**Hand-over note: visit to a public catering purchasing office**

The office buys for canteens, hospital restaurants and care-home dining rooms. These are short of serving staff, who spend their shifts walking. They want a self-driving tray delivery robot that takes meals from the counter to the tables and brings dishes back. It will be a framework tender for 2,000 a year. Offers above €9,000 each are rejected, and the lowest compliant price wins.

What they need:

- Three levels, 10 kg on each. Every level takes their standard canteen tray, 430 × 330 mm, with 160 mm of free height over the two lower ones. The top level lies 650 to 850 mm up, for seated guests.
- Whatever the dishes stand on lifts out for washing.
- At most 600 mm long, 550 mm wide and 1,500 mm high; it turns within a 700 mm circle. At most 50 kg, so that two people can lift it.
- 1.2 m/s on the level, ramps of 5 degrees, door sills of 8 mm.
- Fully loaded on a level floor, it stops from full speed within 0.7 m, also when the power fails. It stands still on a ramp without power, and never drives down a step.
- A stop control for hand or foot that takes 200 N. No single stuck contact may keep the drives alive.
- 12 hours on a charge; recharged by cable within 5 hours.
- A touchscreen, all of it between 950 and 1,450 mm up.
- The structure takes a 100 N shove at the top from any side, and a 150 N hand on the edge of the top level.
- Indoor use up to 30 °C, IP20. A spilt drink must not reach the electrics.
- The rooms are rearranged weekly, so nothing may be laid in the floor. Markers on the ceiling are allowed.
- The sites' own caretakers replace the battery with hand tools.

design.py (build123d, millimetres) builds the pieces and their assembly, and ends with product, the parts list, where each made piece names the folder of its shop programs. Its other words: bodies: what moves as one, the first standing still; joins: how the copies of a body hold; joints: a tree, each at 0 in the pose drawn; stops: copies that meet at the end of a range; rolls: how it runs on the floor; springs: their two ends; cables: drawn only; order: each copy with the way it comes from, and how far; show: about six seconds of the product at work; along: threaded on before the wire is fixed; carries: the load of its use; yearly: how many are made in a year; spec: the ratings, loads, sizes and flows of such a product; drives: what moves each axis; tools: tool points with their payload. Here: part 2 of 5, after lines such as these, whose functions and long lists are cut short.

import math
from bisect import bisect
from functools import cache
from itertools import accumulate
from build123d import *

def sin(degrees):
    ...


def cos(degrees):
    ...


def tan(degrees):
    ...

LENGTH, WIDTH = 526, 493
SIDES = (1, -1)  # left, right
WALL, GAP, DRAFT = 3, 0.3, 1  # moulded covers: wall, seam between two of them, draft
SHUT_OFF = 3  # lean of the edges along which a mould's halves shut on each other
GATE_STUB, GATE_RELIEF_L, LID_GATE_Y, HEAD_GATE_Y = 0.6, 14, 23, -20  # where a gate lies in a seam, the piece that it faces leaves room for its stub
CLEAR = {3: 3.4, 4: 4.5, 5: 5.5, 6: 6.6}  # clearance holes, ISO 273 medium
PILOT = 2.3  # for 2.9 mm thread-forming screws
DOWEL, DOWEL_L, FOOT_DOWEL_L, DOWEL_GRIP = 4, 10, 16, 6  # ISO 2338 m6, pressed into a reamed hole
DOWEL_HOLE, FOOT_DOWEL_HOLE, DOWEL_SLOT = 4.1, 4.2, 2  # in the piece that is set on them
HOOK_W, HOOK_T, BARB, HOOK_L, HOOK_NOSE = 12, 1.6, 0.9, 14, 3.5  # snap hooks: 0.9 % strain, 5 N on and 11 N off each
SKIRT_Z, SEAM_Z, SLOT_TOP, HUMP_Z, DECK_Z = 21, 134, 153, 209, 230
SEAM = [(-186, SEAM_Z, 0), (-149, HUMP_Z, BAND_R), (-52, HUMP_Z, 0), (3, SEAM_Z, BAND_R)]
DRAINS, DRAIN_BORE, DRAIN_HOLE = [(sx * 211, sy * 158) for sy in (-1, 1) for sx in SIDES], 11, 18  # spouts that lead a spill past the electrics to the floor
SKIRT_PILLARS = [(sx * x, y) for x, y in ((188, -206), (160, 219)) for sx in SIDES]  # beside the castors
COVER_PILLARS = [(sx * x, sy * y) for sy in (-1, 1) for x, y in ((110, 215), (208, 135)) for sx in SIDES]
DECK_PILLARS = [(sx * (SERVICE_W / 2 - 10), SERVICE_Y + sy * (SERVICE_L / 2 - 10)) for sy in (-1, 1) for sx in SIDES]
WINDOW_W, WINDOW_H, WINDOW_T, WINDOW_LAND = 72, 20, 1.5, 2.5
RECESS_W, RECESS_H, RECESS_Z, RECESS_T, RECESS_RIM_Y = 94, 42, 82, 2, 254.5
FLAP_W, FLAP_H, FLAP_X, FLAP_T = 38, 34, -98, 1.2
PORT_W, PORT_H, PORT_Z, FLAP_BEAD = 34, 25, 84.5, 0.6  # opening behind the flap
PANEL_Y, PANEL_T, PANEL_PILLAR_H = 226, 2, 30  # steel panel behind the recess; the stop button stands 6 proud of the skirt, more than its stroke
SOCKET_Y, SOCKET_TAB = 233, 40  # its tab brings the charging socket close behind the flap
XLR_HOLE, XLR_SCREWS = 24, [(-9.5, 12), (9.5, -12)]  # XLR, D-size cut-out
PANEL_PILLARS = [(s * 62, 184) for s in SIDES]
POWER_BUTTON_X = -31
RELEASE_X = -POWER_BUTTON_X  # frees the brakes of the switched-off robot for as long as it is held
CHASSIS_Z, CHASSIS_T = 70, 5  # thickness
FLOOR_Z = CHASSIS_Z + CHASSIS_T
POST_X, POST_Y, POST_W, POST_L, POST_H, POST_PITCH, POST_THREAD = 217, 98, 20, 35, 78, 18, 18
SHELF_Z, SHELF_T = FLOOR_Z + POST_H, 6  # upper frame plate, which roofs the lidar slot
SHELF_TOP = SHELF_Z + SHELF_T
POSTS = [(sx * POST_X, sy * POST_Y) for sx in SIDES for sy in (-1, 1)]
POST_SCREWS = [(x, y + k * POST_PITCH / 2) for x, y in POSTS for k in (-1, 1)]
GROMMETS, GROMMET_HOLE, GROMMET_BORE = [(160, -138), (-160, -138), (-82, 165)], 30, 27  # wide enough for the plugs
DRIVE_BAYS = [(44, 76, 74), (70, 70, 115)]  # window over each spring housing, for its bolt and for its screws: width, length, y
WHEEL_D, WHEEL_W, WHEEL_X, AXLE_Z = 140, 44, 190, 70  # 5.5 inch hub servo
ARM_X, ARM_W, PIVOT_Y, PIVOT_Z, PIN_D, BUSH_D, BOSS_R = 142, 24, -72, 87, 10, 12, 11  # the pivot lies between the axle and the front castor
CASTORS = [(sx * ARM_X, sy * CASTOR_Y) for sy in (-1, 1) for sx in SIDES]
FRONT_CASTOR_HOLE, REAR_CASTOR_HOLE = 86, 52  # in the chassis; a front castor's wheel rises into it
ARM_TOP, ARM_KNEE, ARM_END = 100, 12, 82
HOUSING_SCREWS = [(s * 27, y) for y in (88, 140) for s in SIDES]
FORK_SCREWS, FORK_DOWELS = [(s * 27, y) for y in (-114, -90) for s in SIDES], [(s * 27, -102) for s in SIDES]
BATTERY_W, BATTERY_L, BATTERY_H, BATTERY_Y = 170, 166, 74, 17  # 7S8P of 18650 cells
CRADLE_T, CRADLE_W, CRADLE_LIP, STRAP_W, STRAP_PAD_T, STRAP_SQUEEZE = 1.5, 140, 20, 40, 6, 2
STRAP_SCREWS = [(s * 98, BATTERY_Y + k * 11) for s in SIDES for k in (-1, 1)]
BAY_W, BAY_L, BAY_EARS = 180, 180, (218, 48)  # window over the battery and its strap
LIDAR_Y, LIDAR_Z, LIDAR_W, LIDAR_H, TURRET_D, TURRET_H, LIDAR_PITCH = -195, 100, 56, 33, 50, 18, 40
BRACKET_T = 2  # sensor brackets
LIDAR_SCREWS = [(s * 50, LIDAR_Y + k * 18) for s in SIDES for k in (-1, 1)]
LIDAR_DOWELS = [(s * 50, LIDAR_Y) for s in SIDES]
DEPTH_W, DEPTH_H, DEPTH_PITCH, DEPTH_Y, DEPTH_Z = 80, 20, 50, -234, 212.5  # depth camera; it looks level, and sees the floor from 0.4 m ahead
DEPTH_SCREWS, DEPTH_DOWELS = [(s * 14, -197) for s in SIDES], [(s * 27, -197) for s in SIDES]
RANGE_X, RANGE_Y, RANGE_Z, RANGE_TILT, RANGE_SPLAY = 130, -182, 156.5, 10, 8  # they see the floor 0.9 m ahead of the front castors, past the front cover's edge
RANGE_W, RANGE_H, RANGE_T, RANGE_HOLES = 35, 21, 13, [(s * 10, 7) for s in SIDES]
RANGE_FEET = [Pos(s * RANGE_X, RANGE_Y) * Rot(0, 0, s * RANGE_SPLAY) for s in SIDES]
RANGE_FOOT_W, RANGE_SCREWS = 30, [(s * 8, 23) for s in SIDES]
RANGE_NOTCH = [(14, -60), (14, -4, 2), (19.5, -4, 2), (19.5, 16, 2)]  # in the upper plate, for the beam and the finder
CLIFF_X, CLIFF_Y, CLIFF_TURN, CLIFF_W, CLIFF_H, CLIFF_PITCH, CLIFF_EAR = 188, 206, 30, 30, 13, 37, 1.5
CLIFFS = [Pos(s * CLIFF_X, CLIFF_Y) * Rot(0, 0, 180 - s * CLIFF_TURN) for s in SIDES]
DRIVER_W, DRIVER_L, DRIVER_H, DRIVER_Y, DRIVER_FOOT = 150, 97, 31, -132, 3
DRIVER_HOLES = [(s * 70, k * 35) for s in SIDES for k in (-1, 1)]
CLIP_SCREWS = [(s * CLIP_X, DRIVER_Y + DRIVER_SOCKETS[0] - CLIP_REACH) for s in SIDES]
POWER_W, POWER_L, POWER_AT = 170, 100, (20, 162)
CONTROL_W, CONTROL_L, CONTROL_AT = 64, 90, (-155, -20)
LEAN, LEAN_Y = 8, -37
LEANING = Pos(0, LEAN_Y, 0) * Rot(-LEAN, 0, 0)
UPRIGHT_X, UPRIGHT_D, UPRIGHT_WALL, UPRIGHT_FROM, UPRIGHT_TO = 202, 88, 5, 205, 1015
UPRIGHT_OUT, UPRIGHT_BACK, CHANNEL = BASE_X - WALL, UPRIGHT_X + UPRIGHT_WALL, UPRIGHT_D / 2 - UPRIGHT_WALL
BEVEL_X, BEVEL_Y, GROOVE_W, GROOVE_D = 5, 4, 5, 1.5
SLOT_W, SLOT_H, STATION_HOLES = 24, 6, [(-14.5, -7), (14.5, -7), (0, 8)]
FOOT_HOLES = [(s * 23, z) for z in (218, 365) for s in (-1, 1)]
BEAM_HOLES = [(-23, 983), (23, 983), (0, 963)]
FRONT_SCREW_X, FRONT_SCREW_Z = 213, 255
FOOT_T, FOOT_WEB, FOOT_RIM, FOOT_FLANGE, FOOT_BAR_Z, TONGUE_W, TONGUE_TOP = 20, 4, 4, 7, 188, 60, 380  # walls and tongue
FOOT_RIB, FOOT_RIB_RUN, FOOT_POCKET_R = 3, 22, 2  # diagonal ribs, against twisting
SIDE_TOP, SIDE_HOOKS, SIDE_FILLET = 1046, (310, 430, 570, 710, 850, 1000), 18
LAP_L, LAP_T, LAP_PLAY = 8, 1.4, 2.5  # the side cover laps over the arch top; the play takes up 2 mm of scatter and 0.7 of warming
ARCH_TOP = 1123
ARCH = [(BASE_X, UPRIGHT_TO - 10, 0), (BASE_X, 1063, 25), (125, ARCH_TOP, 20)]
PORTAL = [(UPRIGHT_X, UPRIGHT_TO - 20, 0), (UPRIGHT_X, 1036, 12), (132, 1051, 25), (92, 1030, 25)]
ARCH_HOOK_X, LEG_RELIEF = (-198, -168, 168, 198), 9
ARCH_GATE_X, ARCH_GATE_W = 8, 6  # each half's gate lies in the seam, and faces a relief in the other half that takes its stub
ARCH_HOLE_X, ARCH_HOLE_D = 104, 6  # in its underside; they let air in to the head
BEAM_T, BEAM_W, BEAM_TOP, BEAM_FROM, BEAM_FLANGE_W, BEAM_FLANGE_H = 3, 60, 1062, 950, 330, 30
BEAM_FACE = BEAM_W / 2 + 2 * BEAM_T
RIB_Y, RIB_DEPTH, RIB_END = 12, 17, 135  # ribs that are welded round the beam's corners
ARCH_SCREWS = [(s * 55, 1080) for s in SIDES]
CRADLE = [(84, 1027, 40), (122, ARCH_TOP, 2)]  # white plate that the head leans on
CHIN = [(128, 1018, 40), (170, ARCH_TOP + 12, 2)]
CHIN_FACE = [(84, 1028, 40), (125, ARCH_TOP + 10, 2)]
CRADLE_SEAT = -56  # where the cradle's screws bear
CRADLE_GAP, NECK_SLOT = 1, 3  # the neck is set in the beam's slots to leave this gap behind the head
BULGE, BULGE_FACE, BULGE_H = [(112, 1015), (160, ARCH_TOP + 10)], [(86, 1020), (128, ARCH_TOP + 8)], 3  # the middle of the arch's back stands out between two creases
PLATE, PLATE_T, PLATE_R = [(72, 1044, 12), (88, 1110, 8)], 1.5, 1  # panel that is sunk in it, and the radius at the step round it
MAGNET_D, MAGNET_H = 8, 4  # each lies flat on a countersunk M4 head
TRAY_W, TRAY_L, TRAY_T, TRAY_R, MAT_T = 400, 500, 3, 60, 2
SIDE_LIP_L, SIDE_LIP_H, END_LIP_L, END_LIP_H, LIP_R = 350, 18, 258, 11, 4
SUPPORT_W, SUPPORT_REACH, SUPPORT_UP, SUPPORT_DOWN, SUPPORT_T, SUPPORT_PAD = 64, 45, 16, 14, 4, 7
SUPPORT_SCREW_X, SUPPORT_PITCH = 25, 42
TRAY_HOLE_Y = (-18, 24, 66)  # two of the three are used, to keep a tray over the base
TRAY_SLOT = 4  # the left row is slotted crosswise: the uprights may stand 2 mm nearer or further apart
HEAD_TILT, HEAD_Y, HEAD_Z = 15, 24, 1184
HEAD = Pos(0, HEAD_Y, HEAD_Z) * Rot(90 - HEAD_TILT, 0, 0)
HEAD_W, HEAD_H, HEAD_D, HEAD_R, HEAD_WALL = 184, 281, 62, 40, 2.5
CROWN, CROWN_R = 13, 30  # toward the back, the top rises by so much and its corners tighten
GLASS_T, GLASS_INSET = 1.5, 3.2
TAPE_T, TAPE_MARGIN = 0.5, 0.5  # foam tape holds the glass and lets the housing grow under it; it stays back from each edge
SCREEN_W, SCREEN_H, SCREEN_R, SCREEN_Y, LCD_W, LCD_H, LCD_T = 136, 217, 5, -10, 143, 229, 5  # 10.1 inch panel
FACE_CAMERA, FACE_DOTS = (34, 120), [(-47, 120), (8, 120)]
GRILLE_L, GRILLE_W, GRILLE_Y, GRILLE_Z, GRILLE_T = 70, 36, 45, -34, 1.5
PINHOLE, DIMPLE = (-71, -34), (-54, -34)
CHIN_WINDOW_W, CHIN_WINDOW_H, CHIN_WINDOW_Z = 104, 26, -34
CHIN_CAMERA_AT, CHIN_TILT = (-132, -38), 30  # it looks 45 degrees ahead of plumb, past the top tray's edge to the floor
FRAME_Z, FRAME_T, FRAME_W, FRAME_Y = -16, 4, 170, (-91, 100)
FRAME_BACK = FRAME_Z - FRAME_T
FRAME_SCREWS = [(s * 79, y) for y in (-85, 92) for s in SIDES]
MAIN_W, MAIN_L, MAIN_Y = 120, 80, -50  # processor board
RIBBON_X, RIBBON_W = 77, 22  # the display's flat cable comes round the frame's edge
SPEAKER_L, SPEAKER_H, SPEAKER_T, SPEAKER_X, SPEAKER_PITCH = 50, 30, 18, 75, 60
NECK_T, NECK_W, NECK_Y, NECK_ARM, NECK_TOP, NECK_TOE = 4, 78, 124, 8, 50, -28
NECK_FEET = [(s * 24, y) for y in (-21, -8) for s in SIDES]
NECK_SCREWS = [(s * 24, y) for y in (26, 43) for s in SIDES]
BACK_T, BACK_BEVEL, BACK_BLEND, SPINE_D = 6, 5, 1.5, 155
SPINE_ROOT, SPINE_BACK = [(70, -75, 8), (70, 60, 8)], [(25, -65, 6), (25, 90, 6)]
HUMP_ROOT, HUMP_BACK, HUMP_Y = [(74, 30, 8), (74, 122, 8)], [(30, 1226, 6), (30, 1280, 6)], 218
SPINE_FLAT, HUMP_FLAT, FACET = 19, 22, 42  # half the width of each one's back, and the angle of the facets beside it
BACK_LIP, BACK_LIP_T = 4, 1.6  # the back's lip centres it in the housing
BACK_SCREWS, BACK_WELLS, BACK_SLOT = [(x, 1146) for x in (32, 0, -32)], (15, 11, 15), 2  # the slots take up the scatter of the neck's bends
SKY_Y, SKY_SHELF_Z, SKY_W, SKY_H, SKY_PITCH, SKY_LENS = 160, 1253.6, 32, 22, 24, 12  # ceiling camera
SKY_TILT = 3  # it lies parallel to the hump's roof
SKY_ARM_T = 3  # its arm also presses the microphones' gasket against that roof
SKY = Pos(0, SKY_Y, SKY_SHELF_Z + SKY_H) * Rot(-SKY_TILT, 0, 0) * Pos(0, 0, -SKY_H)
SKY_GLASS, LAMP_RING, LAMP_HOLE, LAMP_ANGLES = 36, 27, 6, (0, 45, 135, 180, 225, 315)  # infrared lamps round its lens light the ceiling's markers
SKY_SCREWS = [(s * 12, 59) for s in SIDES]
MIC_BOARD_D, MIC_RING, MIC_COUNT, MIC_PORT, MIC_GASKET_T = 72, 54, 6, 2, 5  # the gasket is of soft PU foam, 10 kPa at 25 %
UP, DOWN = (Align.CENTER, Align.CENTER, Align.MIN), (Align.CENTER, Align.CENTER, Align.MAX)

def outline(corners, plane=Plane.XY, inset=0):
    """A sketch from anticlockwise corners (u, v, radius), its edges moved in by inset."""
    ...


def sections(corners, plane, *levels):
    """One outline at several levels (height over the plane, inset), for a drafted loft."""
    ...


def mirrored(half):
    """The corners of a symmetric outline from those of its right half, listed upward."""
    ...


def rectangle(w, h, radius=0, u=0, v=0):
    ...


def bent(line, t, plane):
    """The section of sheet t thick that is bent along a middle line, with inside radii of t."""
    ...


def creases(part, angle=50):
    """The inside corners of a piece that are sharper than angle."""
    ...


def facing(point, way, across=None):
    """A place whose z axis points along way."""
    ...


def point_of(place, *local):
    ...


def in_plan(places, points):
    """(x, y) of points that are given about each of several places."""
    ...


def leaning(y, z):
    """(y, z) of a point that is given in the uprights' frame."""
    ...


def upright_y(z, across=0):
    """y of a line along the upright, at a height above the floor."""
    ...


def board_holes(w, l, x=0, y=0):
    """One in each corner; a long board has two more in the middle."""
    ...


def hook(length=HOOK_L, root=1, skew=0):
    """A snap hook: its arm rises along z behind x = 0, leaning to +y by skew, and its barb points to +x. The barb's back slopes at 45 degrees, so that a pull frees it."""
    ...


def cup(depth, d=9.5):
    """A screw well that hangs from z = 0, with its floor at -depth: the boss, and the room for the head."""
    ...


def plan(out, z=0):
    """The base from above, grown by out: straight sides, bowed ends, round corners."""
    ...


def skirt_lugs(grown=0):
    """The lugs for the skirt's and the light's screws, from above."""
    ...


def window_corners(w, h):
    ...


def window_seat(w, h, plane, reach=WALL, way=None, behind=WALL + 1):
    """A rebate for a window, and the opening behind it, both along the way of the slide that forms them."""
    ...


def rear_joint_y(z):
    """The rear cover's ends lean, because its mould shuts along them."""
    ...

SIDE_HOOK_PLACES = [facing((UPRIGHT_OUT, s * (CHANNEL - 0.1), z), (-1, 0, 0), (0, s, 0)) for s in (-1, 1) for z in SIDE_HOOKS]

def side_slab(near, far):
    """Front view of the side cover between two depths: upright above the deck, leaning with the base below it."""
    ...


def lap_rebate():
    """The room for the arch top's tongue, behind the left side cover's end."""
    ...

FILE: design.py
def make_left_side_cover():
    face, knee_z, (heel_y, heel_z, heel_r) = UPRIGHT_D / 2, HUMP_Z + 1, SEAM[3]
    with BuildPart() as cover:
        extrude(outline([(upright_y(knee_z, -face), knee_z, 12), (heel_y + GAP, heel_z + GAP, heel_r), (rear_joint_y(SEAM_Z) - GAP, SEAM_Z + GAP), (rear_joint_y(DECK_Z) - GAP, DECK_Z),
                         (upright_y(DECK_Z, face), DECK_Z, SIDE_FILLET), leaning(face, SIDE_TOP), leaning(-face, SIDE_TOP)], Plane(LEANING.inverse() * Location(Plane.YZ))), amount=WIDTH)
        extrude(side_slab(0, WALL), amount=LENGTH, both=True, mode=Mode.INTERSECT)
        add(lap_rebate(), mode=Mode.SUBTRACT)
        with Locations(*SIDE_HOOK_PLACES):
            add(hook())
    return cover.part


def make_right_side_cover():
    with BuildPart() as cover:
        add(make_left_side_cover())
        mirror(about=Plane.YZ, mode=Mode.REPLACE)
    return cover.part


def arch_height(x):
    """The underside of the arch's top cover."""
    (x0, z0, _), (x1, z1, _) = ARCH[1:]
    slope = (z1 - z0) / (x0 - x1)
    return min(z1 - WALL, z0 + (x0 - abs(x)) * slope - WALL * math.hypot(1, slope))


ARCH_HOOK_Y = UPRIGHT_D / 2 - WALL - 1.6
ARCH_HOOKS = [facing((x, s * ARCH_HOOK_Y, arch_height(x) - 3), (0, 0, -1), (0, s, 0)) for s in (-1, 1) for x in ARCH_HOOK_X]
HEAD_BACK = Plane(LEANING.inverse() * HEAD * Pos(0, 0, -HEAD_D - CRADLE_GAP))  # the cradle's face behind the head, in the uprights' frame
LEG_END = Plane((0, 0, UPRIGHT_TO + 0.2), x_dir=(1, 0, 0), z_dir=(0, sin(0.6), cos(0.6)))


def on_head_back(corners, depth):
    """An outline that is given as seen along the uprights' y, laid on a plane behind the head."""
    plane = HEAD_BACK.offset(-depth)
    return outline([(x, (z - plane.origin.Z) / plane.y_dir.Z, r) for x, z, r in corners], plane)


def portal(wall):
    """The opening under the arch, from the middle to its front, where its edge is bevelled."""
    face, side = UPRIGHT_D / 2, (UPRIGHT_D / 2 - BEVEL_Y) * tan(DRAFT)
    with BuildPart() as opening:
        loft(sections(mirrored(PORTAL), Plane.XZ, (-2, -wall), (face - BEVEL_Y - wall / 3, -wall - side), (face - wall / 3 + 0.5, -wall - BEVEL_X), (2 * face, -wall - BEVEL_X - 1)), ruled=True)
        if wall in (0, WALL):  # the bevel ends in an inside corner: outside under the chin, and inside on the floor
            fillet(opening.edges().group_by(Axis.Y)[-3 if wall else 2], WALL / 2)
    return opening.part


def arch_body(wall, chin):
    """The front half of the arch; with a wall, the room in it, which is open above."""
    face = UPRIGHT_D / 2
    with BuildPart() as body:
        extrude(outline(rectangle(WIDTH, 200, v=ARCH[1][1]), Plane.XZ.offset(face - wall)), amount=-(face - wall) - bool(wall))
        if chin:
            loft([outline(mirrored(CHIN), Plane.XZ.offset(face - wall - 0.5)), on_head_back(mirrored(CHIN_FACE), WALL + wall)], ruled=True)
        else:
            loft([outline(mirrored(BULGE), Plane.XZ.offset(face - wall - 0.5)), outline(mirrored(BULGE_FACE), Plane.XZ.offset(face + BULGE_H - wall))], ruled=True)
            loft(sections(mirrored(PLATE), Plane.XZ.offset(face - wall), (0, -wall - GAP), (BULGE_H + 1, -wall - GAP - 0.3)), ruled=True, mode=Mode.SUBTRACT)
            fillet([edge for edge in body.edges() if edge in body.edges(Select.LAST) and abs((edge % 0.5).Y) < 0.1], PLATE_R)
        add(portal(wall), mode=Mode.SUBTRACT)
    return body.part


def leg_reliefs():
    """The inner edge of each leg's end is cut back toward the seam, because the mould shuts along it"""
    front, bevel, x = UPRIGHT_D / 2 - WALL, UPRIGHT_D / 2 - BEVEL_Y - WALL / 3, UPRIGHT_X + WALL
    corners = [(x, UPRIGHT_TO - 3), (WIDTH, UPRIGHT_TO - 3), (WIDTH, UPRIGHT_TO + LEG_RELIEF), (x + WALL, UPRIGHT_TO + LEG_RELIEF)]
    with BuildPart() as reliefs:
        loft(sections(corners, Plane.XZ, (-1, -(bevel + 1) * tan(SHUT_OFF)), (bevel, 0), (front, front - bevel)), ruled=True)
        mirror(about=Plane.YZ)
    return reliefs.part


def seam_notches():
    """In the seam under the arch: the air holes, and the relief for the other half's gate."""
    with BuildPart() as notches:
        loft(sections(rectangle(ARCH_GATE_W, 2 * WALL, 0, -ARCH_GATE_X, PORTAL[-1][1]), Plane.XZ, (0, -2), (GATE_STUB, -1.5)), ruled=True)
        with Locations(*[(s * ARCH_HOLE_X, 0, PORTAL[-1][1]) for s in SIDES]):
            Cylinder(ARCH_HOLE_D / 2, BEAM_TOP - PORTAL[-1][1], align=UP)
    return notches.part


def arch_shell(chin):
    with BuildPart() as shell:
        add(arch_body(0, chin))
        add(arch_body(WALL, chin), mode=Mode.SUBTRACT)
        extrude(outline(mirrored(ARCH), Plane.XZ, WALL + 0.2), amount=UPRIGHT_D, both=True, mode=Mode.INTERSECT)
        split(bisect_by=LEG_END)
        add(leg_reliefs(), mode=Mode.SUBTRACT)
        add(seam_notches(), mode=Mode.SUBTRACT)
        with Locations(*[(x, -ARCH_HOOK_Y - 0.1, arch_height(x) - 3 - HOOK_L) for x in ARCH_HOOK_X]):  # catches for the top cover
            Box(HOOK_W + 2, UPRIGHT_D / 2 - ARCH_HOOK_Y - 0.7, 2, align=(Align.CENTER, Align.MAX, Align.MIN))
    return shell.part


def make_arch_front():
    with BuildPart() as bosses:
        with Locations(*[facing((x, -BEAM_FACE, z), (0, -1, 0)) for x, z in ARCH_SCREWS]):
            Cone(4.2, 4.6, 20, align=UP)
        split(bisect_by=HEAD_BACK.offset(-WALL - 1), keep=Keep.BOTTOM)
    with BuildPart() as shell:
        add(arch_shell(True))
        _, y, z = creases(shell.part).sort_by(SortBy.LENGTH)[-1].center()  # a cove inside the chin, which runs out into its sides
        extrude(outline([(y - 0.5, z - 0.5), (y + WALL, z - 0.3), (y + 0.1, z + 0.1, WALL / 2), (y + 0.1, z + WALL)], Plane.YZ), amount=PORTAL[-1][0], both=True)
        add(bosses.part)
        with Locations(*[facing((x, -BEAM_FACE, z), (0, -1, 0)) for x, z in ARCH_SCREWS]):
            Cone(CLEAR[3] / 2, CLEAR[3] / 2 + 0.25, 25, align=UP, mode=Mode.SUBTRACT)
    return shell.part


def make_arch_rear():
    """Built facing -y like the front half, and turned round in the assembly."""
    boss, room = cup(MAGNET_H, MAGNET_D + 4)
    with BuildPart() as shell:
        add(arch_shell(False))
        with Locations(*[facing((x, -UPRIGHT_D / 2, z), (0, -1, 0)) for x, z in ARCH_SCREWS]):
            with Locations((0, 0, MAGNET_H + WALL + BEAM_FACE - UPRIGHT_D / 2)):
                add(boss)
            add(room, mode=Mode.SUBTRACT)
            with Locations((0, 0, -MAGNET_H)):
                CounterSinkHole(CLEAR[4] / 2, 9 / 2, MAGNET_H + 1, 90)
    return shell.part


def make_arch_plate():
    """Hides the rear screws, and clings to their heads by two magnets; built facing -y, on the rear half."""
    with BuildPart() as plate:
        loft(sections(mirrored(PLATE), Plane.XZ.offset(UPRIGHT_D / 2), (0, PLATE_R - GAP), (0.7, PLATE_R - GAP + 0.05), (PLATE_T, 1)), ruled=True)
        with Locations(*[facing((x, -UPRIGHT_D / 2, z), (0, 1, 0)) for x, z in ARCH_SCREWS]):  # spigots that centre it in the screw wells
            Cylinder(MAGNET_D / 2 + 1.7, 2, align=UP)
            Cylinder(MAGNET_D / 2 + 0.1, 2, align=UP, mode=Mode.SUBTRACT)
    return plate.part


def make_arch_top():
    """Each end is a tongue that lies behind the side cover."""
    shoulder, tip = SIDE_TOP + LAP_PLAY, SIDE_TOP - LAP_L
    taper = (shoulder - tip) * tan(DRAFT)
    tongue = [(WIDTH, shoulder), (UPRIGHT_OUT + LAP_T, shoulder), (UPRIGHT_OUT + LAP_T - taper, tip), (UPRIGHT_OUT + taper, tip), (UPRIGHT_OUT - taper / 2, shoulder)]
    with BuildPart() as top:
        with BuildSketch(Plane.XZ):
            add(outline(mirrored(ARCH)))
            add(outline(mirrored(ARCH), inset=WALL), mode=Mode.SUBTRACT)
            add(outline(mirrored([(WIDTH, UPRIGHT_FROM), *tongue])), mode=Mode.SUBTRACT)
        extrude(amount=UPRIGHT_D / 2, both=True)
        extrude(outline(rectangle(NECK_W + 4, UPRIGHT_D, 1, v=8 - UPRIGHT_D / 2), Plane.XY.offset(ARCH_TOP + 1)), amount=-2 * WALL, mode=Mode.SUBTRACT)  # the neck passes here
        with BuildPart(mode=Mode.PRIVATE) as hooks:
            with Locations(*ARCH_HOOKS):
                add(hook(root=9))
            extrude(outline(mirrored(ARCH), Plane.XZ, WALL / 2), amount=UPRIGHT_D, both=True, mode=Mode.INTERSECT)
        add(hooks.part)
    return top.part


def make_head_cradle():
    with BuildPart() as cradle:
        extrude(outline(mirrored(CRADLE), Plane.XZ), amount=2 * UPRIGHT_D)
        split(bisect_by=HEAD_BACK, keep=Keep.BOTTOM)
        with Locations(*[facing((x, CRADLE_SEAT, z), (0, 1, 0)) for x, z in ARCH_SCREWS]):  # square seats for the screws
            Cone(5, 5.1, 5, align=UP)
            Hole(CLEAR[3] / 2, 15)
        split(bisect_by=HEAD_BACK.offset(-WALL))
    return cradle.part


# ---------------------------------------------------------------- trays
def tray_floor():
    return rectangle(TRAY_W - 4 * TRAY_T, TRAY_L - 4 * TRAY_T, TRAY_R)


def lip(reach, length, height):
    """A lip that is bent up along the +x edge."""
    with BuildPart() as part:
        extrude(bent([(reach - 4 * TRAY_T, TRAY_T / 2), (reach - TRAY_T / 2, TRAY_T / 2), (reach - TRAY_T / 2, height)], TRAY_T, Plane.XZ), amount=length / 2, both=True)
        fillet(part.edges().filter_by(Axis.X).group_by(Axis.Z)[-1], LIP_R)
    return part.part


def sunk_slot():
    """The countersink of an M4 screw, drawn out along x; its mouth is at z = 0."""
    with BuildPart() as slot:
        with Locations(*[(s * TRAY_SLOT / 2, 0) for s in SIDES]):
            Cone(2, 9 / 2, 2.5, align=DOWN)
        extrude(outline(mirrored([(2, -2.5), (9 / 2, 0)]), Plane.YZ), amount=TRAY_SLOT / 2, both=True)
    return slot.part


def make_tray(countersunk=True):
    left, right = [[(s * (UPRIGHT_X - SUPPORT_SCREW_X), y) for y in TRAY_HOLE_Y] for s in SIDES]
    with BuildPart() as tray:
        extrude(outline(tray_floor()), amount=TRAY_T)
        with PolarLocations(0, 2):
            add(lip(TRAY_W / 2, SIDE_LIP_L, SIDE_LIP_H))
        with PolarLocations(0, 2, start_angle=90):
            add(lip(TRAY_L / 2, END_LIP_L, END_LIP_H))
        with BuildSketch():
            with Locations(*right):
                Circle(CLEAR[4] / 2)
            with Locations(*left):
                SlotCenterToCenter(TRAY_SLOT, CLEAR[4])
        extrude(amount=TRAY_T, mode=Mode.SUBTRACT)
        if countersunk:
            with Locations(*[(x, y, TRAY_T) for x, y in right]):
                CounterSinkHole(CLEAR[4] / 2, 9 / 2, counter_sink_angle=90)
            with Locations(*[(x, y, TRAY_T) for x, y in left]):
                add(sunk_slot(), mode=Mode.SUBTRACT)
    return tray.part


def mat_corners():
    return rectangle(TRAY_W - 4 * TRAY_T - 0.4, TRAY_L - 4 * TRAY_T - 0.4, TRAY_R)


def make_tray_mat():
    with BuildPart() as mat:
        extrude(outline(mat_corners()), amount=MAT_T)
    return mat.part


def support_casting():
    """x points into the upright; the origin is the middle of the station's slot."""
    def pocket(half, top):
        slope = (SUPPORT_REACH - SUPPORT_T) * tan(1.6)
        return [outline(mirrored([(half + out, -2 * SUPPORT_DOWN, 0), (half + out, top + out, 1)]), Plane.YZ.offset(x)) for x, out in ((-SUPPORT_T, 0), (-SUPPORT_REACH - 1, slope))]
    with BuildPart() as support:
        loft([outline(mirrored([(SUPPORT_W / 2 - k, -SUPPORT_DOWN + k), (SUPPORT_W / 2 - k, SUPPORT_UP)]), Plane.YZ.offset(x)) for x, k in ((0, 0), (-SUPPORT_REACH, SUPPORT_REACH * tan(DRAFT)))], ruled=True)
        extrude(outline([(-SUPPORT_T - 1, -SUPPORT_DOWN - 1), (-SUPPORT_REACH - 1, SUPPORT_UP - 5), (-SUPPORT_REACH - 1, -SUPPORT_DOWN - 1)], Plane.XZ), amount=SUPPORT_W, both=True, mode=Mode.SUBTRACT)
        loft(pocket(SUPPORT_W / 2 - SUPPORT_T, SUPPORT_UP - SUPPORT_PAD), ruled=True, mode=Mode.SUBTRACT)
        loft(pocket(SUPPORT_PITCH / 2 - 6, SUPPORT_UP - SUPPORT_T), ruled=True, mode=Mode.SUBTRACT)
        loft(sections(window_corners(SLOT_W, SLOT_H), Plane.YZ, (0, 0.15), (3, 0.35), (4, 0.9)), ruled=True)  # tongue
    return support.part


def make_tray_support():
    with BuildPart() as support:
        add(support_casting())
        with Locations(*[facing((0, y, z), (1, 0, 0)) for y, z in STATION_HOLES]):
            Hole(CLEAR[4] / 2, SUPPORT_T)
        with Locations(*[(-SUPPORT_SCREW_X, s * SUPPORT_PITCH / 2, SUPPORT_UP) for s in (-1, 1)]):
            Hole(4 / 2, SUPPORT_PAD + 1)  # M4
    return support.part


# ---------------------------------------------------------------- head
HEAD_LEAN = HEAD_D * tan(DRAFT)
GRILLE_X = HEAD_W / 2 - HEAD_LEAN * (1 + GRILLE_Z / HEAD_D)
GRILLES = [Plane((s * GRILLE_X, GRILLE_Y, GRILLE_Z), x_dir=(0, s, 0), z_dir=(s, 0, 0)) for s in SIDES]
CHIN_WINDOW = Plane((0, -HEAD_H / 2 + HEAD_LEAN * (1 + CHIN_WINDOW_Z / HEAD_D), CHIN_WINDOW_Z), x_dir=(1, 0, 0), z_dir=(0, -1, 0))


def head_corners(depth=0):
    share = depth / HEAD_D
    return mirrored([(HEAD_W / 2, -HEAD_H / 2, HEAD_R), (HEAD_W / 2, HEAD_H / 2 + CROWN * share, HEAD_R + (CROWN_R - HEAD_R) * share)])


def head_section(depth, inset):
    return outline(head_corners(depth), Plane.XY.offset(-depth), inset + (HEAD_D - depth) * tan(DRAFT))


def head_room(wall):
    with BuildPart() as room:
        loft([head_section(HEAD_D + 1, wall), head_section(GLASS_T + wall, wall)], ruled=True)
        fillet(room.faces().sort_by(Axis.Z)[-1].edges(), HEAD_WALL / 2)
    return room.part


def lcd_corners(margin=0):
    """The housing's window for the display's panel."""
    return rectangle(LCD_W + 1.5 + 2 * margin, LCD_H + 1.5 + 2 * margin, 1 + margin, v=SCREEN_Y)


def make_head_housing():
    with BuildPart() as housing:
        loft([head_section(HEAD_D, 0), head_section(0.8, 0), head_section(0, 0.7)], ruled=True)
        add(head_room(HEAD_WALL), mode=Mode.SUBTRACT)
        extrude(outline(head_corners(), inset=GLASS_INSET - 0.2), amount=-GLASS_T - TAPE_T, mode=Mode.SUBTRACT)
        extrude(outline(lcd_corners()), amount=-2 * LCD_T, mode=Mode.SUBTRACT)
        with Locations(*[(x, y, FRAME_Z) for x, y in FRAME_SCREWS]):  # bosses for the frame
            Cone(3, 3.25, -FRAME_Z - GLASS_T - 1, align=UP)
            Cone(PILOT / 2 + 0.1, PILOT / 2 - 0.02, -FRAME_Z - GLASS_T - HEAD_WALL, align=UP, mode=Mode.SUBTRACT)
        with Locations(FACE_CAMERA):
            Hole(9 / 2, 2 * LCD_T)
        with Locations(*FACE_DOTS):
            Hole(4 / 2, 2 * LCD_T)
        for plane in GRILLES:
            add(window_seat(GRILLE_L, GRILLE_W, plane), mode=Mode.SUBTRACT)
        add(window_seat(CHIN_WINDOW_W, CHIN_WINDOW_H, CHIN_WINDOW), mode=Mode.SUBTRACT)
        with Locations(facing((HEAD_W / 2, *PINHOLE), (1, 0, 0))):
            Hole(3 / 2, 2 * HEAD_WALL)
        with Locations(facing((GRILLE_X, *DIMPLE), (1, 0, 0))):
            Hole(5 / 2, 0.6)
    return housing.part


def make_chin_window():
    with BuildPart() as window:
        extrude(outline(window_corners(CHIN_WINDOW_W, CHIN_WINDOW_H)), amount=WINDOW_T)
    return window.part


def make_speaker_grille():
    """Arcs of slots fan out toward both ends, from two raised chevrons; fine slots lie between these."""
    tip = GRILLE_L / 2 - 23
    with BuildPart() as grille:
        extrude(outline(window_corners(GRILLE_L, GRILLE_W)), amount=GRILLE_T)
        with BuildSketch():
            for s in (1, -1):
                for radius, half in ((7, 24), (11, 36), (15, 40), (19, 36)):
                    SlotArc(CenterArc((s * tip, 0), radius, 90 - 90 * s - half, 2 * half), 2)
            with GridLocations(3.6, 0, 5, 1):
                SlotOverall(GRILLE_W - 9, 1.8, rotation=90)
        extrude(amount=GRILLE_T, mode=Mode.SUBTRACT)
        for s in (1, -1):
            chevron = [(s * x, s * y) for x, y in ((tip - 1, 0), (tip + 10, -15), (tip + 12, -15), (tip + 1.5, 0), (tip + 12, 15), (tip + 10, 15))]
            extrude(outline(chevron, Plane.XY.offset(GRILLE_T)), amount=0.6)
    return grille.part


ARCH_ROOF = Plane(LEANING * Pos(0, 0, ARCH_TOP + CRADLE_GAP))
SKY_TOP = HEAD_Z + HUMP_ROOT[1][1] * cos(HEAD_TILT) - (HEAD_D + BACK_T - 1) * sin(HEAD_TILT)
SKY_ROOF = HUMP_BACK[1][1] + (SKY_TOP - HUMP_BACK[1][1]) / 2  # the hump's top over the ceiling camera
SKY_SEAT = Pos(0, SKY_Y, SKY_ROOF - 0.7) * Rot(-SKY_TILT, 0, 0)  # the glass lies flush in the roof


@cache
def back_body(wall):
    """The white back of the head: a bevelled plate, a spine down to the arch and a hump for the ceiling camera; with a wall, the room in it."""
    face, root = Plane(HEAD), -HEAD_D - BACK_T + 1 + wall
    with BuildPart() as spine:
        loft([outline(mirrored(SPINE_ROOT), face.offset(root), wall), outline(mirrored(SPINE_BACK), face.offset(wall - SPINE_D), wall)], ruled=True)
        for s in SIDES:
            split(bisect_by=Plane(HEAD * facing((s * SPINE_FLAT, 0, -SPINE_D), (-s * sin(FACET), 0, cos(FACET)))).offset(wall))
        if wall == HEAD_WALL:
            fillet(spine.faces().sort_by(Axis(face.origin, face.z_dir))[0].edges().sort_by(SortBy.LENGTH)[-2:], 2 * wall)
    with BuildPart() as hump:
        loft([outline(mirrored(HUMP_ROOT), face.offset(root), wall), outline(mirrored(HUMP_BACK), Plane.XZ.offset(wall - HUMP_Y), wall)], ruled=True)
        for s in SIDES:
            split(bisect_by=Plane((s * HUMP_FLAT, HUMP_Y, 0), z_dir=(-s * sin(FACET), -cos(FACET), 0)).offset(wall))
    with BuildPart() as body:
        loft(sections(head_corners(HEAD_D), face, (-HEAD_D - 0.2 + wall, wall / 2), (-HEAD_D - 1.2 + wall / 2, wall / 2), (-HEAD_D - BACK_T + wall, BACK_BEVEL + wall / 2)), ruled=True)
        add(spine.part)
        add(hump.part)
    return body.part


def mic_ports():
    return [(MIC_RING / 2 * cos(360 * k / MIC_COUNT), MIC_RING / 2 * sin(360 * k / MIC_COUNT)) for k in range(MIC_COUNT)]


def lamp_places():
    return [(LAMP_RING / 2 * cos(angle), LAMP_RING / 2 * sin(angle)) for angle in LAMP_ANGLES]


def sky_openings(reach=6):
    """The seat of the ceiling glass, the openings under it for the lens and its lamps, and the microphones' ports."""
    with BuildPart() as openings:
        with Locations((0, SKY_Y, SKY_ROOF - 4.5)):
            Cylinder(SKY_GLASS / 2 + 0.2, 4.5 + reach, align=UP)
        split(bisect_by=Plane(SKY_SEAT))
        for d, places in ((16, [(0, 0)]), (LAMP_HOLE, lamp_places()), (MIC_PORT, mic_ports())):
            with Locations(*[(x, SKY_Y + y, SKY_ROOF - 4.5) for x, y in places]):
                Cylinder(d / 2, 4.5 + reach, align=UP)
    return openings.part


BACK_WELL, BACK_RIM = HUMP_Y - NECK_Y - WALL, -HEAD_D - 0.2
BACK_HOOK_X, BACK_HOOK_L = GRILLE_X - GRILLE_T - BARB, GRILLE_Z - GRILLE_W / 2 + WINDOW_LAND - BACK_RIM
BACK_HOOKS = [HEAD * facing((s * BACK_HOOK_X, GRILLE_Y + BACK_HOOK_L * tan(HEAD_TILT), BACK_RIM), (0, 0, 1), (s, 0, 0)) for s in SIDES]


def back_lip():
    """A land on the back's rim, and on it the lip, which points level to the front, the way that the back goes on."""
    def ring(*levels):
        return [outline(head_corners(HEAD_D), Plane(HEAD * Pos(0, -rise * tan(HEAD_TILT), BACK_RIM + rise)), inset) for rise, inset in levels]
    near, far = HEAD_WALL + 0.2, HEAD_WALL + 0.2 + BACK_LIP_T
    with BuildPart() as land:
        loft(ring((-BACK_T, 1), (0, 1)), ruled=True)
        add(back_body(HEAD_WALL / 4), mode=Mode.INTERSECT)
    with BuildPart() as lip:
        loft(ring((0, near), (BACK_LIP, near + 0.3)), ruled=True)
        gap = [(GRILLE_Y + (BACK_HOOK_L - rise) * tan(HEAD_TILT) + k * (HOOK_W / 2 + 2 + rise / 20), BACK_RIM + rise) for k, rise in ((1, 0), (1, BACK_LIP), (-1, BACK_LIP), (-1, 0))]
        extrude(outline(gap, Plane(HEAD * Location(Plane.YZ))), amount=HEAD_W, both=True, mode=Mode.SUBTRACT)  # frees the hooks
        add(land.part)
        loft(ring((-BACK_T, far + 0.2), (BACK_LIP, far)), ruled=True, mode=Mode.SUBTRACT)
    return lip.part


def rim_relief():
    """Room in the back's rim for the stub of the housing's gate."""
    half, floor = GATE_RELIEF_L / 2, -HEAD_D - GATE_STUB
    corners = [(HEAD_GATE_Y + y, z) for y, z in ((-half, -HEAD_D), (1 - half, floor), (half - 1, floor), (half, -HEAD_D))]
    with BuildPart() as relief:
        extrude(outline(corners, Plane.YZ.offset(-HEAD_W / 2 - 1)), amount=HEAD_WALL + 1, dir=(1, 0, 0))
    return HEAD * relief.part

def make_head_back():
    """Its lip and two hooks, which catch in the grilles' openings, hold it on the housing; three screws hold it to the neck."""
    wells = [(facing((x, HUMP_Y, z), (0, 1, 0), (0, 0, -1)), *cup(BACK_WELL, d)) for (x, z), d in zip(BACK_SCREWS, BACK_WELLS)]
    with BuildPart() as tubes:
        for place, boss, _ in wells:
            add(place * boss)
        add(back_body(HEAD_WALL / 2), mode=Mode.INTERSECT)
    with BuildPart() as hollow:
        add(back_body(HEAD_WALL))
        fillet(creases(hollow.part, 30), BACK_BLEND + HEAD_WALL)
        fillet(hollow.faces().sort_by(Axis.Y)[-1].edges(), HEAD_WALL / 2)
    with BuildPart() as back:
        add(back_body(0))
        fillet(creases(back.part, 30), BACK_BLEND)
        add(hollow.part, mode=Mode.SUBTRACT)
        add(back_lip())
        add(rim_relief(), mode=Mode.SUBTRACT)
        for place, s in zip(BACK_HOOKS, SIDES):
            add(place * hook(BACK_HOOK_L, skew=-s * HEAD_TILT))
        split(bisect_by=ARCH_ROOF)
        add(tubes.part)
        for place, _, room in wells:
            add(place * room, mode=Mode.SUBTRACT)
            with BuildSketch(Plane(place).offset(-BACK_WELL)):
                SlotCenterToCenter(BACK_SLOT, CLEAR[4])
            extrude(amount=-WALL, mode=Mode.SUBTRACT)
        add(sky_openings(), mode=Mode.SUBTRACT)
    return back.part


def make_cover_glass():
    with BuildPart() as glass:
        extrude(outline(head_corners(), inset=GLASS_INSET), amount=-GLASS_T)
        extrude(outline(rectangle(SCREEN_W, SCREEN_H, SCREEN_R, v=SCREEN_Y)), amount=-GLASS_T, mode=Mode.SUBTRACT)
        with Locations(FACE_CAMERA):
            CounterSinkHole(9 / 2, 13 / 2, counter_sink_angle=130)
        with Locations(*FACE_DOTS):
            Hole(4 / 2)
    return glass.part


def tape_corners():
    inset = GLASS_INSET + TAPE_MARGIN
    return rectangle(HEAD_W - 2 * inset, HEAD_H - 2 * inset, HEAD_R - inset)


def tape_holes():
    return [(FACE_CAMERA, 9 + 2 * TAPE_MARGIN), *[(dot, 4 + 2 * TAPE_MARGIN) for dot in FACE_DOTS]]


def make_screen_tape():
    with BuildPart() as tape:
        with BuildSketch():
            add(outline(tape_corners()))
            add(outline(lcd_corners(TAPE_MARGIN)), mode=Mode.SUBTRACT)
            for place, d in tape_holes():
                with Locations(place):
                    Circle(d / 2, mode=Mode.SUBTRACT)
        extrude(amount=TAPE_T)
    return tape.part


def make_display():
    with BuildPart() as display:
        extrude(outline(rectangle(SCREEN_W, SCREEN_H, SCREEN_R, v=SCREEN_Y)), amount=-GLASS_T)
        with Locations((0, SCREEN_Y, -GLASS_T)):
            Box(LCD_W, LCD_H, LCD_T, align=DOWN)
        with Locations((0, MAIN_Y, -GLASS_T - LCD_T)):  # here the flat cable of the panel and its touch sensor leaves
            Box(6, RIBBON_W + 2, 2, align=DOWN)
    return display.part


# ---------------------------------------------------------------- frame
def both_arms(points):
    """Points that are given about an arm's middle plane, on both sides of the robot."""
    return [(s * ARM_X + x, y) for s in SIDES for x, y in points]


CLIFF_SCREWS = in_plan(CLIFFS, [(k * CLIFF_PITCH / 2, 0) for k in (-1, 1)])


def chassis_taps():
    """Tapped holes of the chassis, by thread size."""
    return {5: both_arms(HOUSING_SCREWS + FORK_SCREWS), 4: SKIRT_PILLARS + PANEL_PILLARS + STRAP_SCREWS + LIDAR_SCREWS, 3: CLIFF_SCREWS}


def make_chassis():
    well, arm, loop = WHEEL_X - WHEEL_W / 2 - 3, ARM_W / 2 + 2, ARM_X - ARM_W / 2 - 23
    with BuildPart() as chassis:
        with BuildSketch(Plane.XY.offset(CHASSIS_Z)):
            add(plan(2))
            with BuildSketch(mode=Mode.SUBTRACT):  # wheel, arm and motor cable
                add(outline([(WIDTH, -75), (WIDTH, 75), (ARM_X + arm, 75, 3), (ARM_X + arm, ARM_END + 4, 2), (ARM_X - arm, ARM_END + 4, 2), (ARM_X - arm, 18, 4), (loop, 18, 6), (loop, -52, 6),
                             (well, -52, 4), (well, -75, 4)]))
                mirror(about=Plane.YZ)
            add(outline([(75, LENGTH), (-125, LENGTH), (-125, 226, 6), (-108, 195, 6), (-46, 195, 4), (-46, 160, 6), (46, 160, 6), (46, 195, 4), (75, 195, 6)]), mode=Mode.SUBTRACT)  # rear controls
            add(outline(rectangle(LIDAR_W + 24, LIDAR_W + 10, 4, v=LIDAR_Y + 2)), mode=Mode.SUBTRACT)  # the lidar goes in from below
            with Locations(*CLIFFS):  # the floor sensors look through
                RectangleRounded(CLIFF_W - 4, CLIFF_H - 3, 3, mode=Mode.SUBTRACT)
            for d, places in ((FRONT_CASTOR_HOLE, CASTORS[:2]), (REAR_CASTOR_HOLE, CASTORS[2:]), (CLEAR[6], POST_SCREWS), (DOWEL_HOLE, POSTS), (DRAIN_HOLE + 4, DRAINS), *chassis_taps().items(),
                              (DOWEL, both_arms(FORK_DOWELS) + LIDAR_DOWELS)):
                with Locations(*places):
                    Circle(d / 2, mode=Mode.SUBTRACT)
        extrude(amount=CHASSIS_T)
    return chassis.part


def make_post():
    with BuildPart() as post:
        Box(POST_W, POST_L, POST_H, align=UP)
        with Locations(*[(0, k * POST_PITCH / 2, z) for k in (-1, 1) for z in (0, POST_H)]):
            Hole(6 / 2, POST_THREAD)  # M6
        with Locations((0, 0, 0), (0, 0, POST_H)):
            Hole(DOWEL / 2, DOWEL_GRIP + 2)  # H7
    return post.part


def shelf_taps():
    """Tapped holes of the upper plate, by thread size."""
    return {4: COVER_PILLARS + DECK_PILLARS + DEPTH_SCREWS + CLIP_SCREWS + in_plan(RANGE_FEET, RANGE_SCREWS) + [(x, DRIVER_Y + y) for x, y in DRIVER_HOLES],
            3: board_holes(POWER_W, POWER_L, *POWER_AT) + board_holes(CONTROL_W, CONTROL_L, *CONTROL_AT)}


def make_upper_plate():
    with BuildPart() as plate:
        with BuildSketch(Plane.XY.offset(SHELF_Z)):
            add(plan(-6))
            with Locations((0, BATTERY_Y)):
                RectangleRounded(BAY_W, BAY_L, 8, mode=Mode.SUBTRACT)
                RectangleRounded(*BAY_EARS, 4, mode=Mode.SUBTRACT)
            for width, length, y in DRIVE_BAYS:
                with Locations(*both_arms([(0, y)])):
                    RectangleRounded(width, length, 8, mode=Mode.SUBTRACT)
            add(skirt_lugs(2), mode=Mode.SUBTRACT)
            with Locations(*RANGE_FEET):
                add(outline(mirrored(RANGE_NOTCH)), mode=Mode.SUBTRACT)
            for d, places in ((CLEAR[6], POST_SCREWS), (FOOT_DOWEL_HOLE, POSTS), (GROMMET_HOLE, GROMMETS), (DRAIN_HOLE, DRAINS), *shelf_taps().items(), (DOWEL, DEPTH_DOWELS)):
                with Locations(*places):
                    Circle(d / 2, mode=Mode.SUBTRACT)
        extrude(amount=SHELF_T)
    return plate.part


FOOT_END, FOOT_BAR = POST_Y + POST_L / 2, POST_Y - POST_L / 2
FOOT_LUG = FRONT_SCREW_Z + 14  # up to here the tongue reaches the upright's front wall


def foot_corners(ends):
    """The foot from the side, in (y, z); without its ends, the part that is pocketed."""
    half, seat = TONGUE_W / 2, SHELF_TOP + FOOT_FLANGE
    rise = [(FOOT_BAR - 8, FOOT_BAR_Z, 9), (upright_y(FOOT_BAR_Z, half), FOOT_BAR_Z, 16), (upright_y(TONGUE_TOP, half), TONGUE_TOP, 8), (upright_y(TONGUE_TOP, -half), TONGUE_TOP, 8),
            (*leaning(-half, FOOT_LUG + 12), 8), (*leaning(-CHANNEL, FOOT_LUG), 8), (upright_y(FOOT_BAR_Z, -CHANNEL), FOOT_BAR_Z, 9), (8 - FOOT_BAR, FOOT_BAR_Z, 9)]
    if ends:
        return [(-FOOT_END, SHELF_TOP), (FOOT_END, SHELF_TOP), (FOOT_END, seat), (FOOT_BAR, seat, 1.5), *rise, (-FOOT_BAR, seat, 1.5), (-FOOT_END, seat)]
    return [(-FOOT_BAR - 2, SHELF_TOP + 1, 6), (FOOT_BAR + 2, SHELF_TOP + 1, 6), *rise]


FOOT_WINDOW = (30, 24, 4, upright_y(FOOT_BAR_Z + 6, -4), FOOT_BAR_Z + 2)  # width, height, radius, y, z


def foot_pockets():
    """What is left between the ribs: these zigzag along the bar to the window's rim, and go on from there to the tongue's lower screws."""
    width, height, _, y, z = FOOT_WINDOW
    low, high, end = SHELF_TOP + FOOT_RIM / 2, FOOT_BAR_Z - FOOT_RIM / 2, FOOT_BAR - 10
    left, right, screws = y - width / 2, y + width / 2, [leaning(*hole) for hole in FOOT_HOLES[:2]]
    ribs = [[(-end, high), (FOOT_RIB_RUN - end, low), (left, z - height / 2)], [(left, z + height / 2), screws[0]], [(right, z + height / 2), screws[1]],
            [(end, high), (end - FOOT_RIB_RUN, low), (end - 2 * FOOT_RIB_RUN, high + 4), (end - 3 * FOOT_RIB_RUN, low)]]
    with BuildSketch() as pockets:
        add(outline(foot_corners(False), inset=FOOT_RIM))
        add(outline(rectangle(*FOOT_WINDOW), inset=-FOOT_RIB - 0.6), mode=Mode.SUBTRACT)
        with Locations(*[leaning(*hole) for hole in FOOT_HOLES]):
            Circle(6, mode=Mode.SUBTRACT)
        for line in ribs:
            for start, stop in zip(line, line[1:]):
                SlotCenterPoint((Vector(start) + Vector(stop)) / 2, stop, FOOT_RIB, mode=Mode.SUBTRACT)
        offset(amount=-FOOT_POCKET_R)  # in and out again rounds every corner
        offset(amount=FOOT_POCKET_R)
    return pockets.sketch


def foot_casting():
    """A ribbed casting that bridges two posts and reaches up into the upright; one piece serves both sides."""
    half, taper = FOOT_T / 2, FOOT_T / 2 * tan(2)
    with BuildPart() as pocket:
        extrude(Plane.YZ.offset(half) * foot_pockets(), amount=FOOT_WEB / 2 - half, taper=3)
        fillet(pocket.faces().group_by(Axis.X)[0].edges(), 0.6)
    with BuildPart() as foot:
        loft(sections(foot_corners(True), Plane.YZ, (0, 0), (half, taper)), ruled=True)
        with Locations((0, 0, SHELF_TOP)):  # flat sole and screw seats
            Box(half, 2 * FOOT_END - 1, FOOT_FLANGE / 2, align=(Align.MIN, Align.CENTER, Align.MIN))
        with Locations(*[(0, s * POST_Y, SHELF_TOP + FOOT_FLANGE) for s in (-1, 1)]):
            Box(half, POST_L - 1, FOOT_FLANGE / 2, align=(Align.MIN, Align.CENTER, Align.MAX))
        add(pocket.part, mode=Mode.SUBTRACT)
        with Locations(*[facing((0, *leaning(y, z)), (1, 0, 0)) for y, z in FOOT_HOLES]):
            Cone(CLEAR[5] / 2, CLEAR[5] / 2 + 0.4, half, align=UP, mode=Mode.SUBTRACT)
        loft(sections(rectangle(*FOOT_WINDOW), Plane.YZ, (0, 0), (half, -0.6)), ruled=True, mode=Mode.SUBTRACT)
        mirror(about=Plane.YZ)
    return foot.part


FOOT_BOLTS = [Pos(0, y, SHELF_TOP + FOOT_FLANGE) for _, y in POST_SCREWS[:4]]
FOOT_DOWELS = [Pos(0, y, SHELF_TOP + FOOT_FLANGE) for _, y in POSTS[:2]]
FOOT_TAPS = [facing((s * (POST_X - FRONT_SCREW_X), *leaning(-CHANNEL, FRONT_SCREW_Z)), (0, -cos(LEAN), sin(LEAN))) for s in SIDES]


def make_upright_foot():
    with BuildPart() as foot:
        add(foot_casting())
        with Locations(*FOOT_BOLTS):
            Hole(CLEAR[6] / 2, FOOT_FLANGE)
        with Locations(*FOOT_DOWELS):
            Hole(FOOT_DOWEL_HOLE / 2, FOOT_FLANGE)
        with Locations(*FOOT_TAPS):
            Hole(4 / 2, FOOT_RIM + 2)  # M4
    return foot.part


def make_arch_beam():
    leg, top = UPRIGHT_BACK + BEAM_T / 2, BEAM_TOP - BEAM_T / 2
    with BuildPart() as beam:
        extrude(bent([(-leg, BEAM_FROM), (-leg, top), (leg, top), (leg, BEAM_FROM)], BEAM_T, Plane.XZ), amount=BEAM_W / 2, both=True)
        flange = BEAM_FACE - BEAM_T / 2
        extrude(bent([(-flange, BEAM_TOP + BEAM_FLANGE_H), (-flange, top), (flange, top), (flange, BEAM_TOP + BEAM_FLANGE_H)], BEAM_T, Plane.YZ), amount=BEAM_FLANGE_W / 2, both=True)
        with Locations(*[facing((0, y, z), (1, 0, 0)) for y, z in BEAM_HOLES]):
            Hole(CLEAR[5] / 2)
        with BuildSketch(Plane.XY.offset(BEAM_TOP)):
            with Locations(*NECK_FEET):
                SlotCenterToCenter(NECK_SLOT, CLEAR[4], rotation=90)
        extrude(amount=-BEAM_T, mode=Mode.SUBTRACT)
        for s, size in ((-1, 3), (1, 4)):  # M3 in front, M4 behind
            with Locations(*[facing((x, s * BEAM_FACE, z), (0, s, 0)) for x, z in ARCH_SCREWS]):
                Hole(size / 2, BEAM_T + 1)
    return beam.part


def make_corner_rib():
    """Lies on the outside of the beam's leg and top, so that the arch braces the uprights; drawn flat, x across the robot and y up."""
    x = UPRIGHT_BACK + BEAM_T
    with BuildPart() as rib:
        extrude(outline([(x, BEAM_FROM + 4), (x + 5, BEAM_FROM + 4, 1), (x + RIB_DEPTH, BEAM_HOLES[0][1], 20), (x + RIB_DEPTH, BEAM_TOP - 2, 4), (x - RIB_DEPTH - 4, BEAM_TOP + RIB_DEPTH, 10),
                         (RIB_END + 25, BEAM_TOP + RIB_DEPTH, 10), (RIB_END, BEAM_TOP + 5, 1), (RIB_END, BEAM_TOP), (x, BEAM_TOP, 2 * BEAM_T)]), amount=BEAM_T)
    return rib.part


def on_head(y, z):
    """(y, z) of a point that is given in the head's frame."""
    return point_of(HEAD, 0, y, z)[1:]


def make_neck():
    """Stands on the beam, rises inside the spine and reaches forward to the head's frame."""
    riser, toe, elbow = NECK_Y - NECK_T / 2, leaning(NECK_TOE, BEAM_TOP + NECK_T / 2), on_head(NECK_ARM, FRAME_BACK - NECK_T / 2)
    line = [toe, (riser, toe[1] - (riser - toe[0]) * tan(LEAN)), (riser, elbow[1] - (riser - elbow[0]) * tan(HEAD_TILT)), elbow, on_head(NECK_TOP, FRAME_BACK - NECK_T / 2)]
    with BuildPart() as neck:
        extrude(bent(line, NECK_T, Plane.YZ), amount=NECK_W / 2, both=True)
        with Locations(*[LEANING * Pos(x, y, BEAM_TOP) for x, y in NECK_FEET]):
            Hole(4 / 2, NECK_T + 1)  # M4
        with Locations(*[HEAD * Pos(x, y, FRAME_BACK) for x, y in NECK_SCREWS]):
            Hole(CLEAR[4] / 2, NECK_T + 1)
        with Locations(*[facing((x, NECK_Y, z), (0, 1, 0)) for x, z in BACK_SCREWS]):
            Hole(4 / 2, NECK_T + 1)  # M4
    return neck.part


def speaker_screws():
    return [(s * SPEAKER_X, GRILLE_Y + k * SPEAKER_PITCH / 2) for s in SIDES for k in (-1, 1)]


def frame_taps():
    """Tapped holes of the head's frame, by thread size."""
    return {4: NECK_SCREWS, 3: board_holes(MAIN_W, MAIN_L, 0, MAIN_Y) + speaker_screws() + SKY_SCREWS}


CHIN_MOUNT = facing((0, *CHIN_CAMERA_AT), (0, -cos(CHIN_TILT), sin(CHIN_TILT)), (1, 0, 0))  # the chin camera's face


def make_head_frame():
    low, high = FRAME_Y
    middle, tip = FRAME_Z - FRAME_T / 2, point_of(CHIN_MOUNT, 0, -DEPTH_H / 2, -DEPTH_H - FRAME_T / 2)[1:]
    with BuildPart() as frame:
        with BuildSketch(Plane.XY.offset(FRAME_BACK)):
            add(outline(rectangle(FRAME_W, high - low, 8, v=(low + high) / 2)))
            add(outline(rectangle(2 * (FRAME_W / 2 - RIBBON_X + 6), RIBBON_W + 6, 3, FRAME_W / 2, MAIN_Y)), mode=Mode.SUBTRACT)  # the display's cable stands up through this notch
            add(outline(rectangle(80, 50, 6, v=MAIN_Y)), mode=Mode.SUBTRACT)  # air for the display
            with Locations(*FRAME_SCREWS):
                Circle(CLEAR[3] / 2, mode=Mode.SUBTRACT)
            for size, places in frame_taps().items():
                with Locations(*places):
                    Circle(size / 2, mode=Mode.SUBTRACT)
        extrude(amount=FRAME_T)
        extrude(bent([(low + 1, middle), (tip[0] + (middle - tip[1]) * tan(CHIN_TILT), middle), tip], FRAME_T, Plane.YZ), amount=DEPTH_W / 2, both=True)
        with Locations(*[CHIN_MOUNT * Pos(s * DEPTH_PITCH / 2, 0, -DEPTH_H) for s in SIDES]):
            Hole(CLEAR[3] / 2, FRAME_T + 1)
    return frame.part


def make_camera_arm():
    """Carries the ceiling camera and the microphones in the hump."""
    toe, tip = on_head(NECK_TOP + 3, FRAME_BACK - SKY_ARM_T / 2), point_of(SKY, 0, SKY_W / 2 + 2, -SKY_ARM_T / 2)[1:]
    rise = (tip[1] - toe[1] + (tip[0] - toe[0]) * tan(SKY_TILT)) / (1 + tan(HEAD_TILT) * tan(SKY_TILT))
    with BuildPart() as arm:
        extrude(bent([toe, (toe[0] + rise * tan(HEAD_TILT), toe[1] + rise), tip], SKY_ARM_T, Plane.YZ), amount=SKY_W / 2 + 3, both=True)
        with Locations(*[HEAD * Pos(x, y, FRAME_BACK) for x, y in SKY_SCREWS], *[SKY * Pos(s * SKY_PITCH / 2, 0, 0) for s in SIDES]):
            Hole(CLEAR[3] / 2, SKY_ARM_T + 1)
    return arm.part


def lidar_holes():
    return [(i * LIDAR_PITCH / 2, j * LIDAR_PITCH / 2) for i in (-1, 1) for j in (-1, 1)]


def hat(half, low, high, foot, t):
    """The middle line of a bracket with two feet."""
    return [(-foot, low + t / 2), (-half, low + t / 2), (-half, high - t / 2), (half, high - t / 2), (half, low + t / 2), (foot, low + t / 2)]


def dowel_seats(dowels, z):
    """A hole for the first dowel and a slot for the second, which takes up the scatter of their distance."""
    with BuildSketch(Plane.XY.offset(z)) as seats:
        with Locations(dowels[0]):
            Circle(DOWEL_HOLE / 2)
        with Locations(dowels[1]):
            SlotCenterToCenter(DOWEL_SLOT, DOWEL_HOLE)
    return seats.sketch


def make_lidar_bracket():
    with BuildPart() as bracket:
        extrude(bent(hat(LIDAR_W / 2 + 8, CHASSIS_Z - BRACKET_T, LIDAR_Z, LIDAR_SCREWS[0][0] + 8, BRACKET_T), BRACKET_T, Plane.XZ.offset(-LIDAR_Y)), amount=LIDAR_W / 2, both=True)
        with Locations(*[(x, LIDAR_Y + y, LIDAR_Z) for x, y in lidar_holes()]):
            Hole(CLEAR[3] / 2)
        with Locations(*[(x, y, CHASSIS_Z) for x, y in LIDAR_SCREWS]):
            Hole(CLEAR[4] / 2)
        extrude(dowel_seats(LIDAR_DOWELS, CHASSIS_Z), amount=-BRACKET_T, mode=Mode.SUBTRACT)
    return bracket.part


DEPTH_CAMERA = facing((0, DEPTH_Y, DEPTH_Z), (0, -1, 0), (1, 0, 0))


def make_depth_bracket():
    level, back = SHELF_TOP + BRACKET_T / 2, DEPTH_Y + DEPTH_H + BRACKET_T / 2
    with BuildPart() as bracket:
        extrude(bent([(back, DEPTH_Z + DEPTH_H / 2 - 2), (back, level), (DEPTH_SCREWS[0][1] + 8, level)], BRACKET_T, Plane.YZ), amount=DEPTH_PITCH / 2 + 8, both=True)
        with Locations(*[DEPTH_CAMERA * Pos(s * DEPTH_PITCH / 2, 0, -DEPTH_H) for s in SIDES]):
            Hole(CLEAR[3] / 2, BRACKET_T + 1)
        with Locations(*[(x, y, SHELF_TOP) for x, y in DEPTH_SCREWS]):
            Hole(CLEAR[4] / 2, BRACKET_T + 1)
        extrude(dowel_seats(DEPTH_DOWELS, SHELF_TOP), amount=BRACKET_T, mode=Mode.SUBTRACT)
    return bracket.part


RANGE_FACE = facing((0, 0, RANGE_Z), (0, -cos(RANGE_TILT), -sin(RANGE_TILT)), (1, 0, 0))  # about its bracket's place


def make_range_bracket():
    """Its foot lies on the upper plate, and the range finder hangs from its tab into the notch."""
    level, tip = SHELF_TOP + BRACKET_T / 2, point_of(RANGE_FACE, 0, RANGE_HOLES[0][1] + 5, -RANGE_T - BRACKET_T / 2)[1:]
    with BuildPart() as bracket:
        extrude(bent([tip, (tip[0] + (tip[1] - level) * tan(RANGE_TILT), level), (RANGE_SCREWS[0][1] + 7, level)], BRACKET_T, Plane.YZ), amount=RANGE_FOOT_W / 2, both=True)
        with Locations(*[RANGE_FACE * Pos(x, y, -RANGE_T) for x, y in RANGE_HOLES]):
            Hole(CLEAR[3] / 2, BRACKET_T + 1)
        with Locations(*[(x, y, SHELF_TOP) for x, y in RANGE_SCREWS]):
            Hole(CLEAR[4] / 2, BRACKET_T + 1)
    return bracket.part


PANEL_TOP = FLOOR_Z + PANEL_PILLAR_H + PANEL_T
CHARGE_SOCKET = facing((FLAP_X, SOCKET_Y, PORT_Z), (0, 1, 0), (-1, 0, 0))


def make_rear_panel():
    """A top plate with two tabs: one behind the control recess, one behind the flap."""
    top, front, low = PANEL_TOP - PANEL_T / 2, PANEL_PILLARS[0][1] - 8, RECESS_Z - RECESS_H / 2
    left, right = FLAP_X - SOCKET_TAB / 2, PANEL_PILLARS[0][0] + 8
    with BuildPart() as panel:
        extrude(outline([(left, front), (right, front), (right, PANEL_Y - 10), (left, PANEL_Y - 10)], Plane.XY.offset(PANEL_TOP)), amount=-PANEL_T)
        for x, width, y in ((-right, 2 * right, PANEL_Y), (left, SOCKET_TAB, SOCKET_Y)):
            extrude(bent([(y - PANEL_T / 2, low), (y - PANEL_T / 2, top), (front, top)], PANEL_T, Plane.YZ.offset(x)), amount=width)
        for x, d in ((0, 22.3), (POWER_BUTTON_X, 16.2), (RELEASE_X, 16.2)):  # stop button, power button, brake release
            with Locations(facing((x, PANEL_Y, RECESS_Z), (0, 1, 0))):
                Hole(d / 2, PANEL_T + 1)
        with Locations(CHARGE_SOCKET):
            Hole(XLR_HOLE / 2, PANEL_T + 1)
            with Locations(*XLR_SCREWS):
                Hole(3 / 2, PANEL_T + 1)  # M3
        with Locations(*[(x, y, PANEL_TOP) for x, y in PANEL_PILLARS]):
            Hole(CLEAR[4] / 2, PANEL_T + 1)
    return panel.part


BATTERY_Z = FLOOR_Z + CRADLE_T
STRAP_END = STRAP_SCREWS[0][0] + 7


def make_battery_cradle():
    end, middle = BATTERY_L / 2 + 2 * CRADLE_T, FLOOR_Z + CRADLE_T / 2
    with BuildPart() as cradle:
        extrude(bent([(BATTERY_Y + s * (end - CRADLE_T), z) for s, z in ((-1, FLOOR_Z + CRADLE_LIP), (-1, middle), (1, middle), (1, FLOOR_Z + CRADLE_LIP))], CRADLE_T, Plane.YZ), amount=CRADLE_W / 2, both=True)
        extrude(outline(rectangle(2 * STRAP_END, STRAP_W, 3, v=BATTERY_Y), Plane.XY.offset(FLOOR_Z)), amount=CRADLE_T)
        with Locations(*[(x, y, FLOOR_Z) for x, y in STRAP_SCREWS]):
            Hole(CLEAR[4] / 2)
    return cradle.part
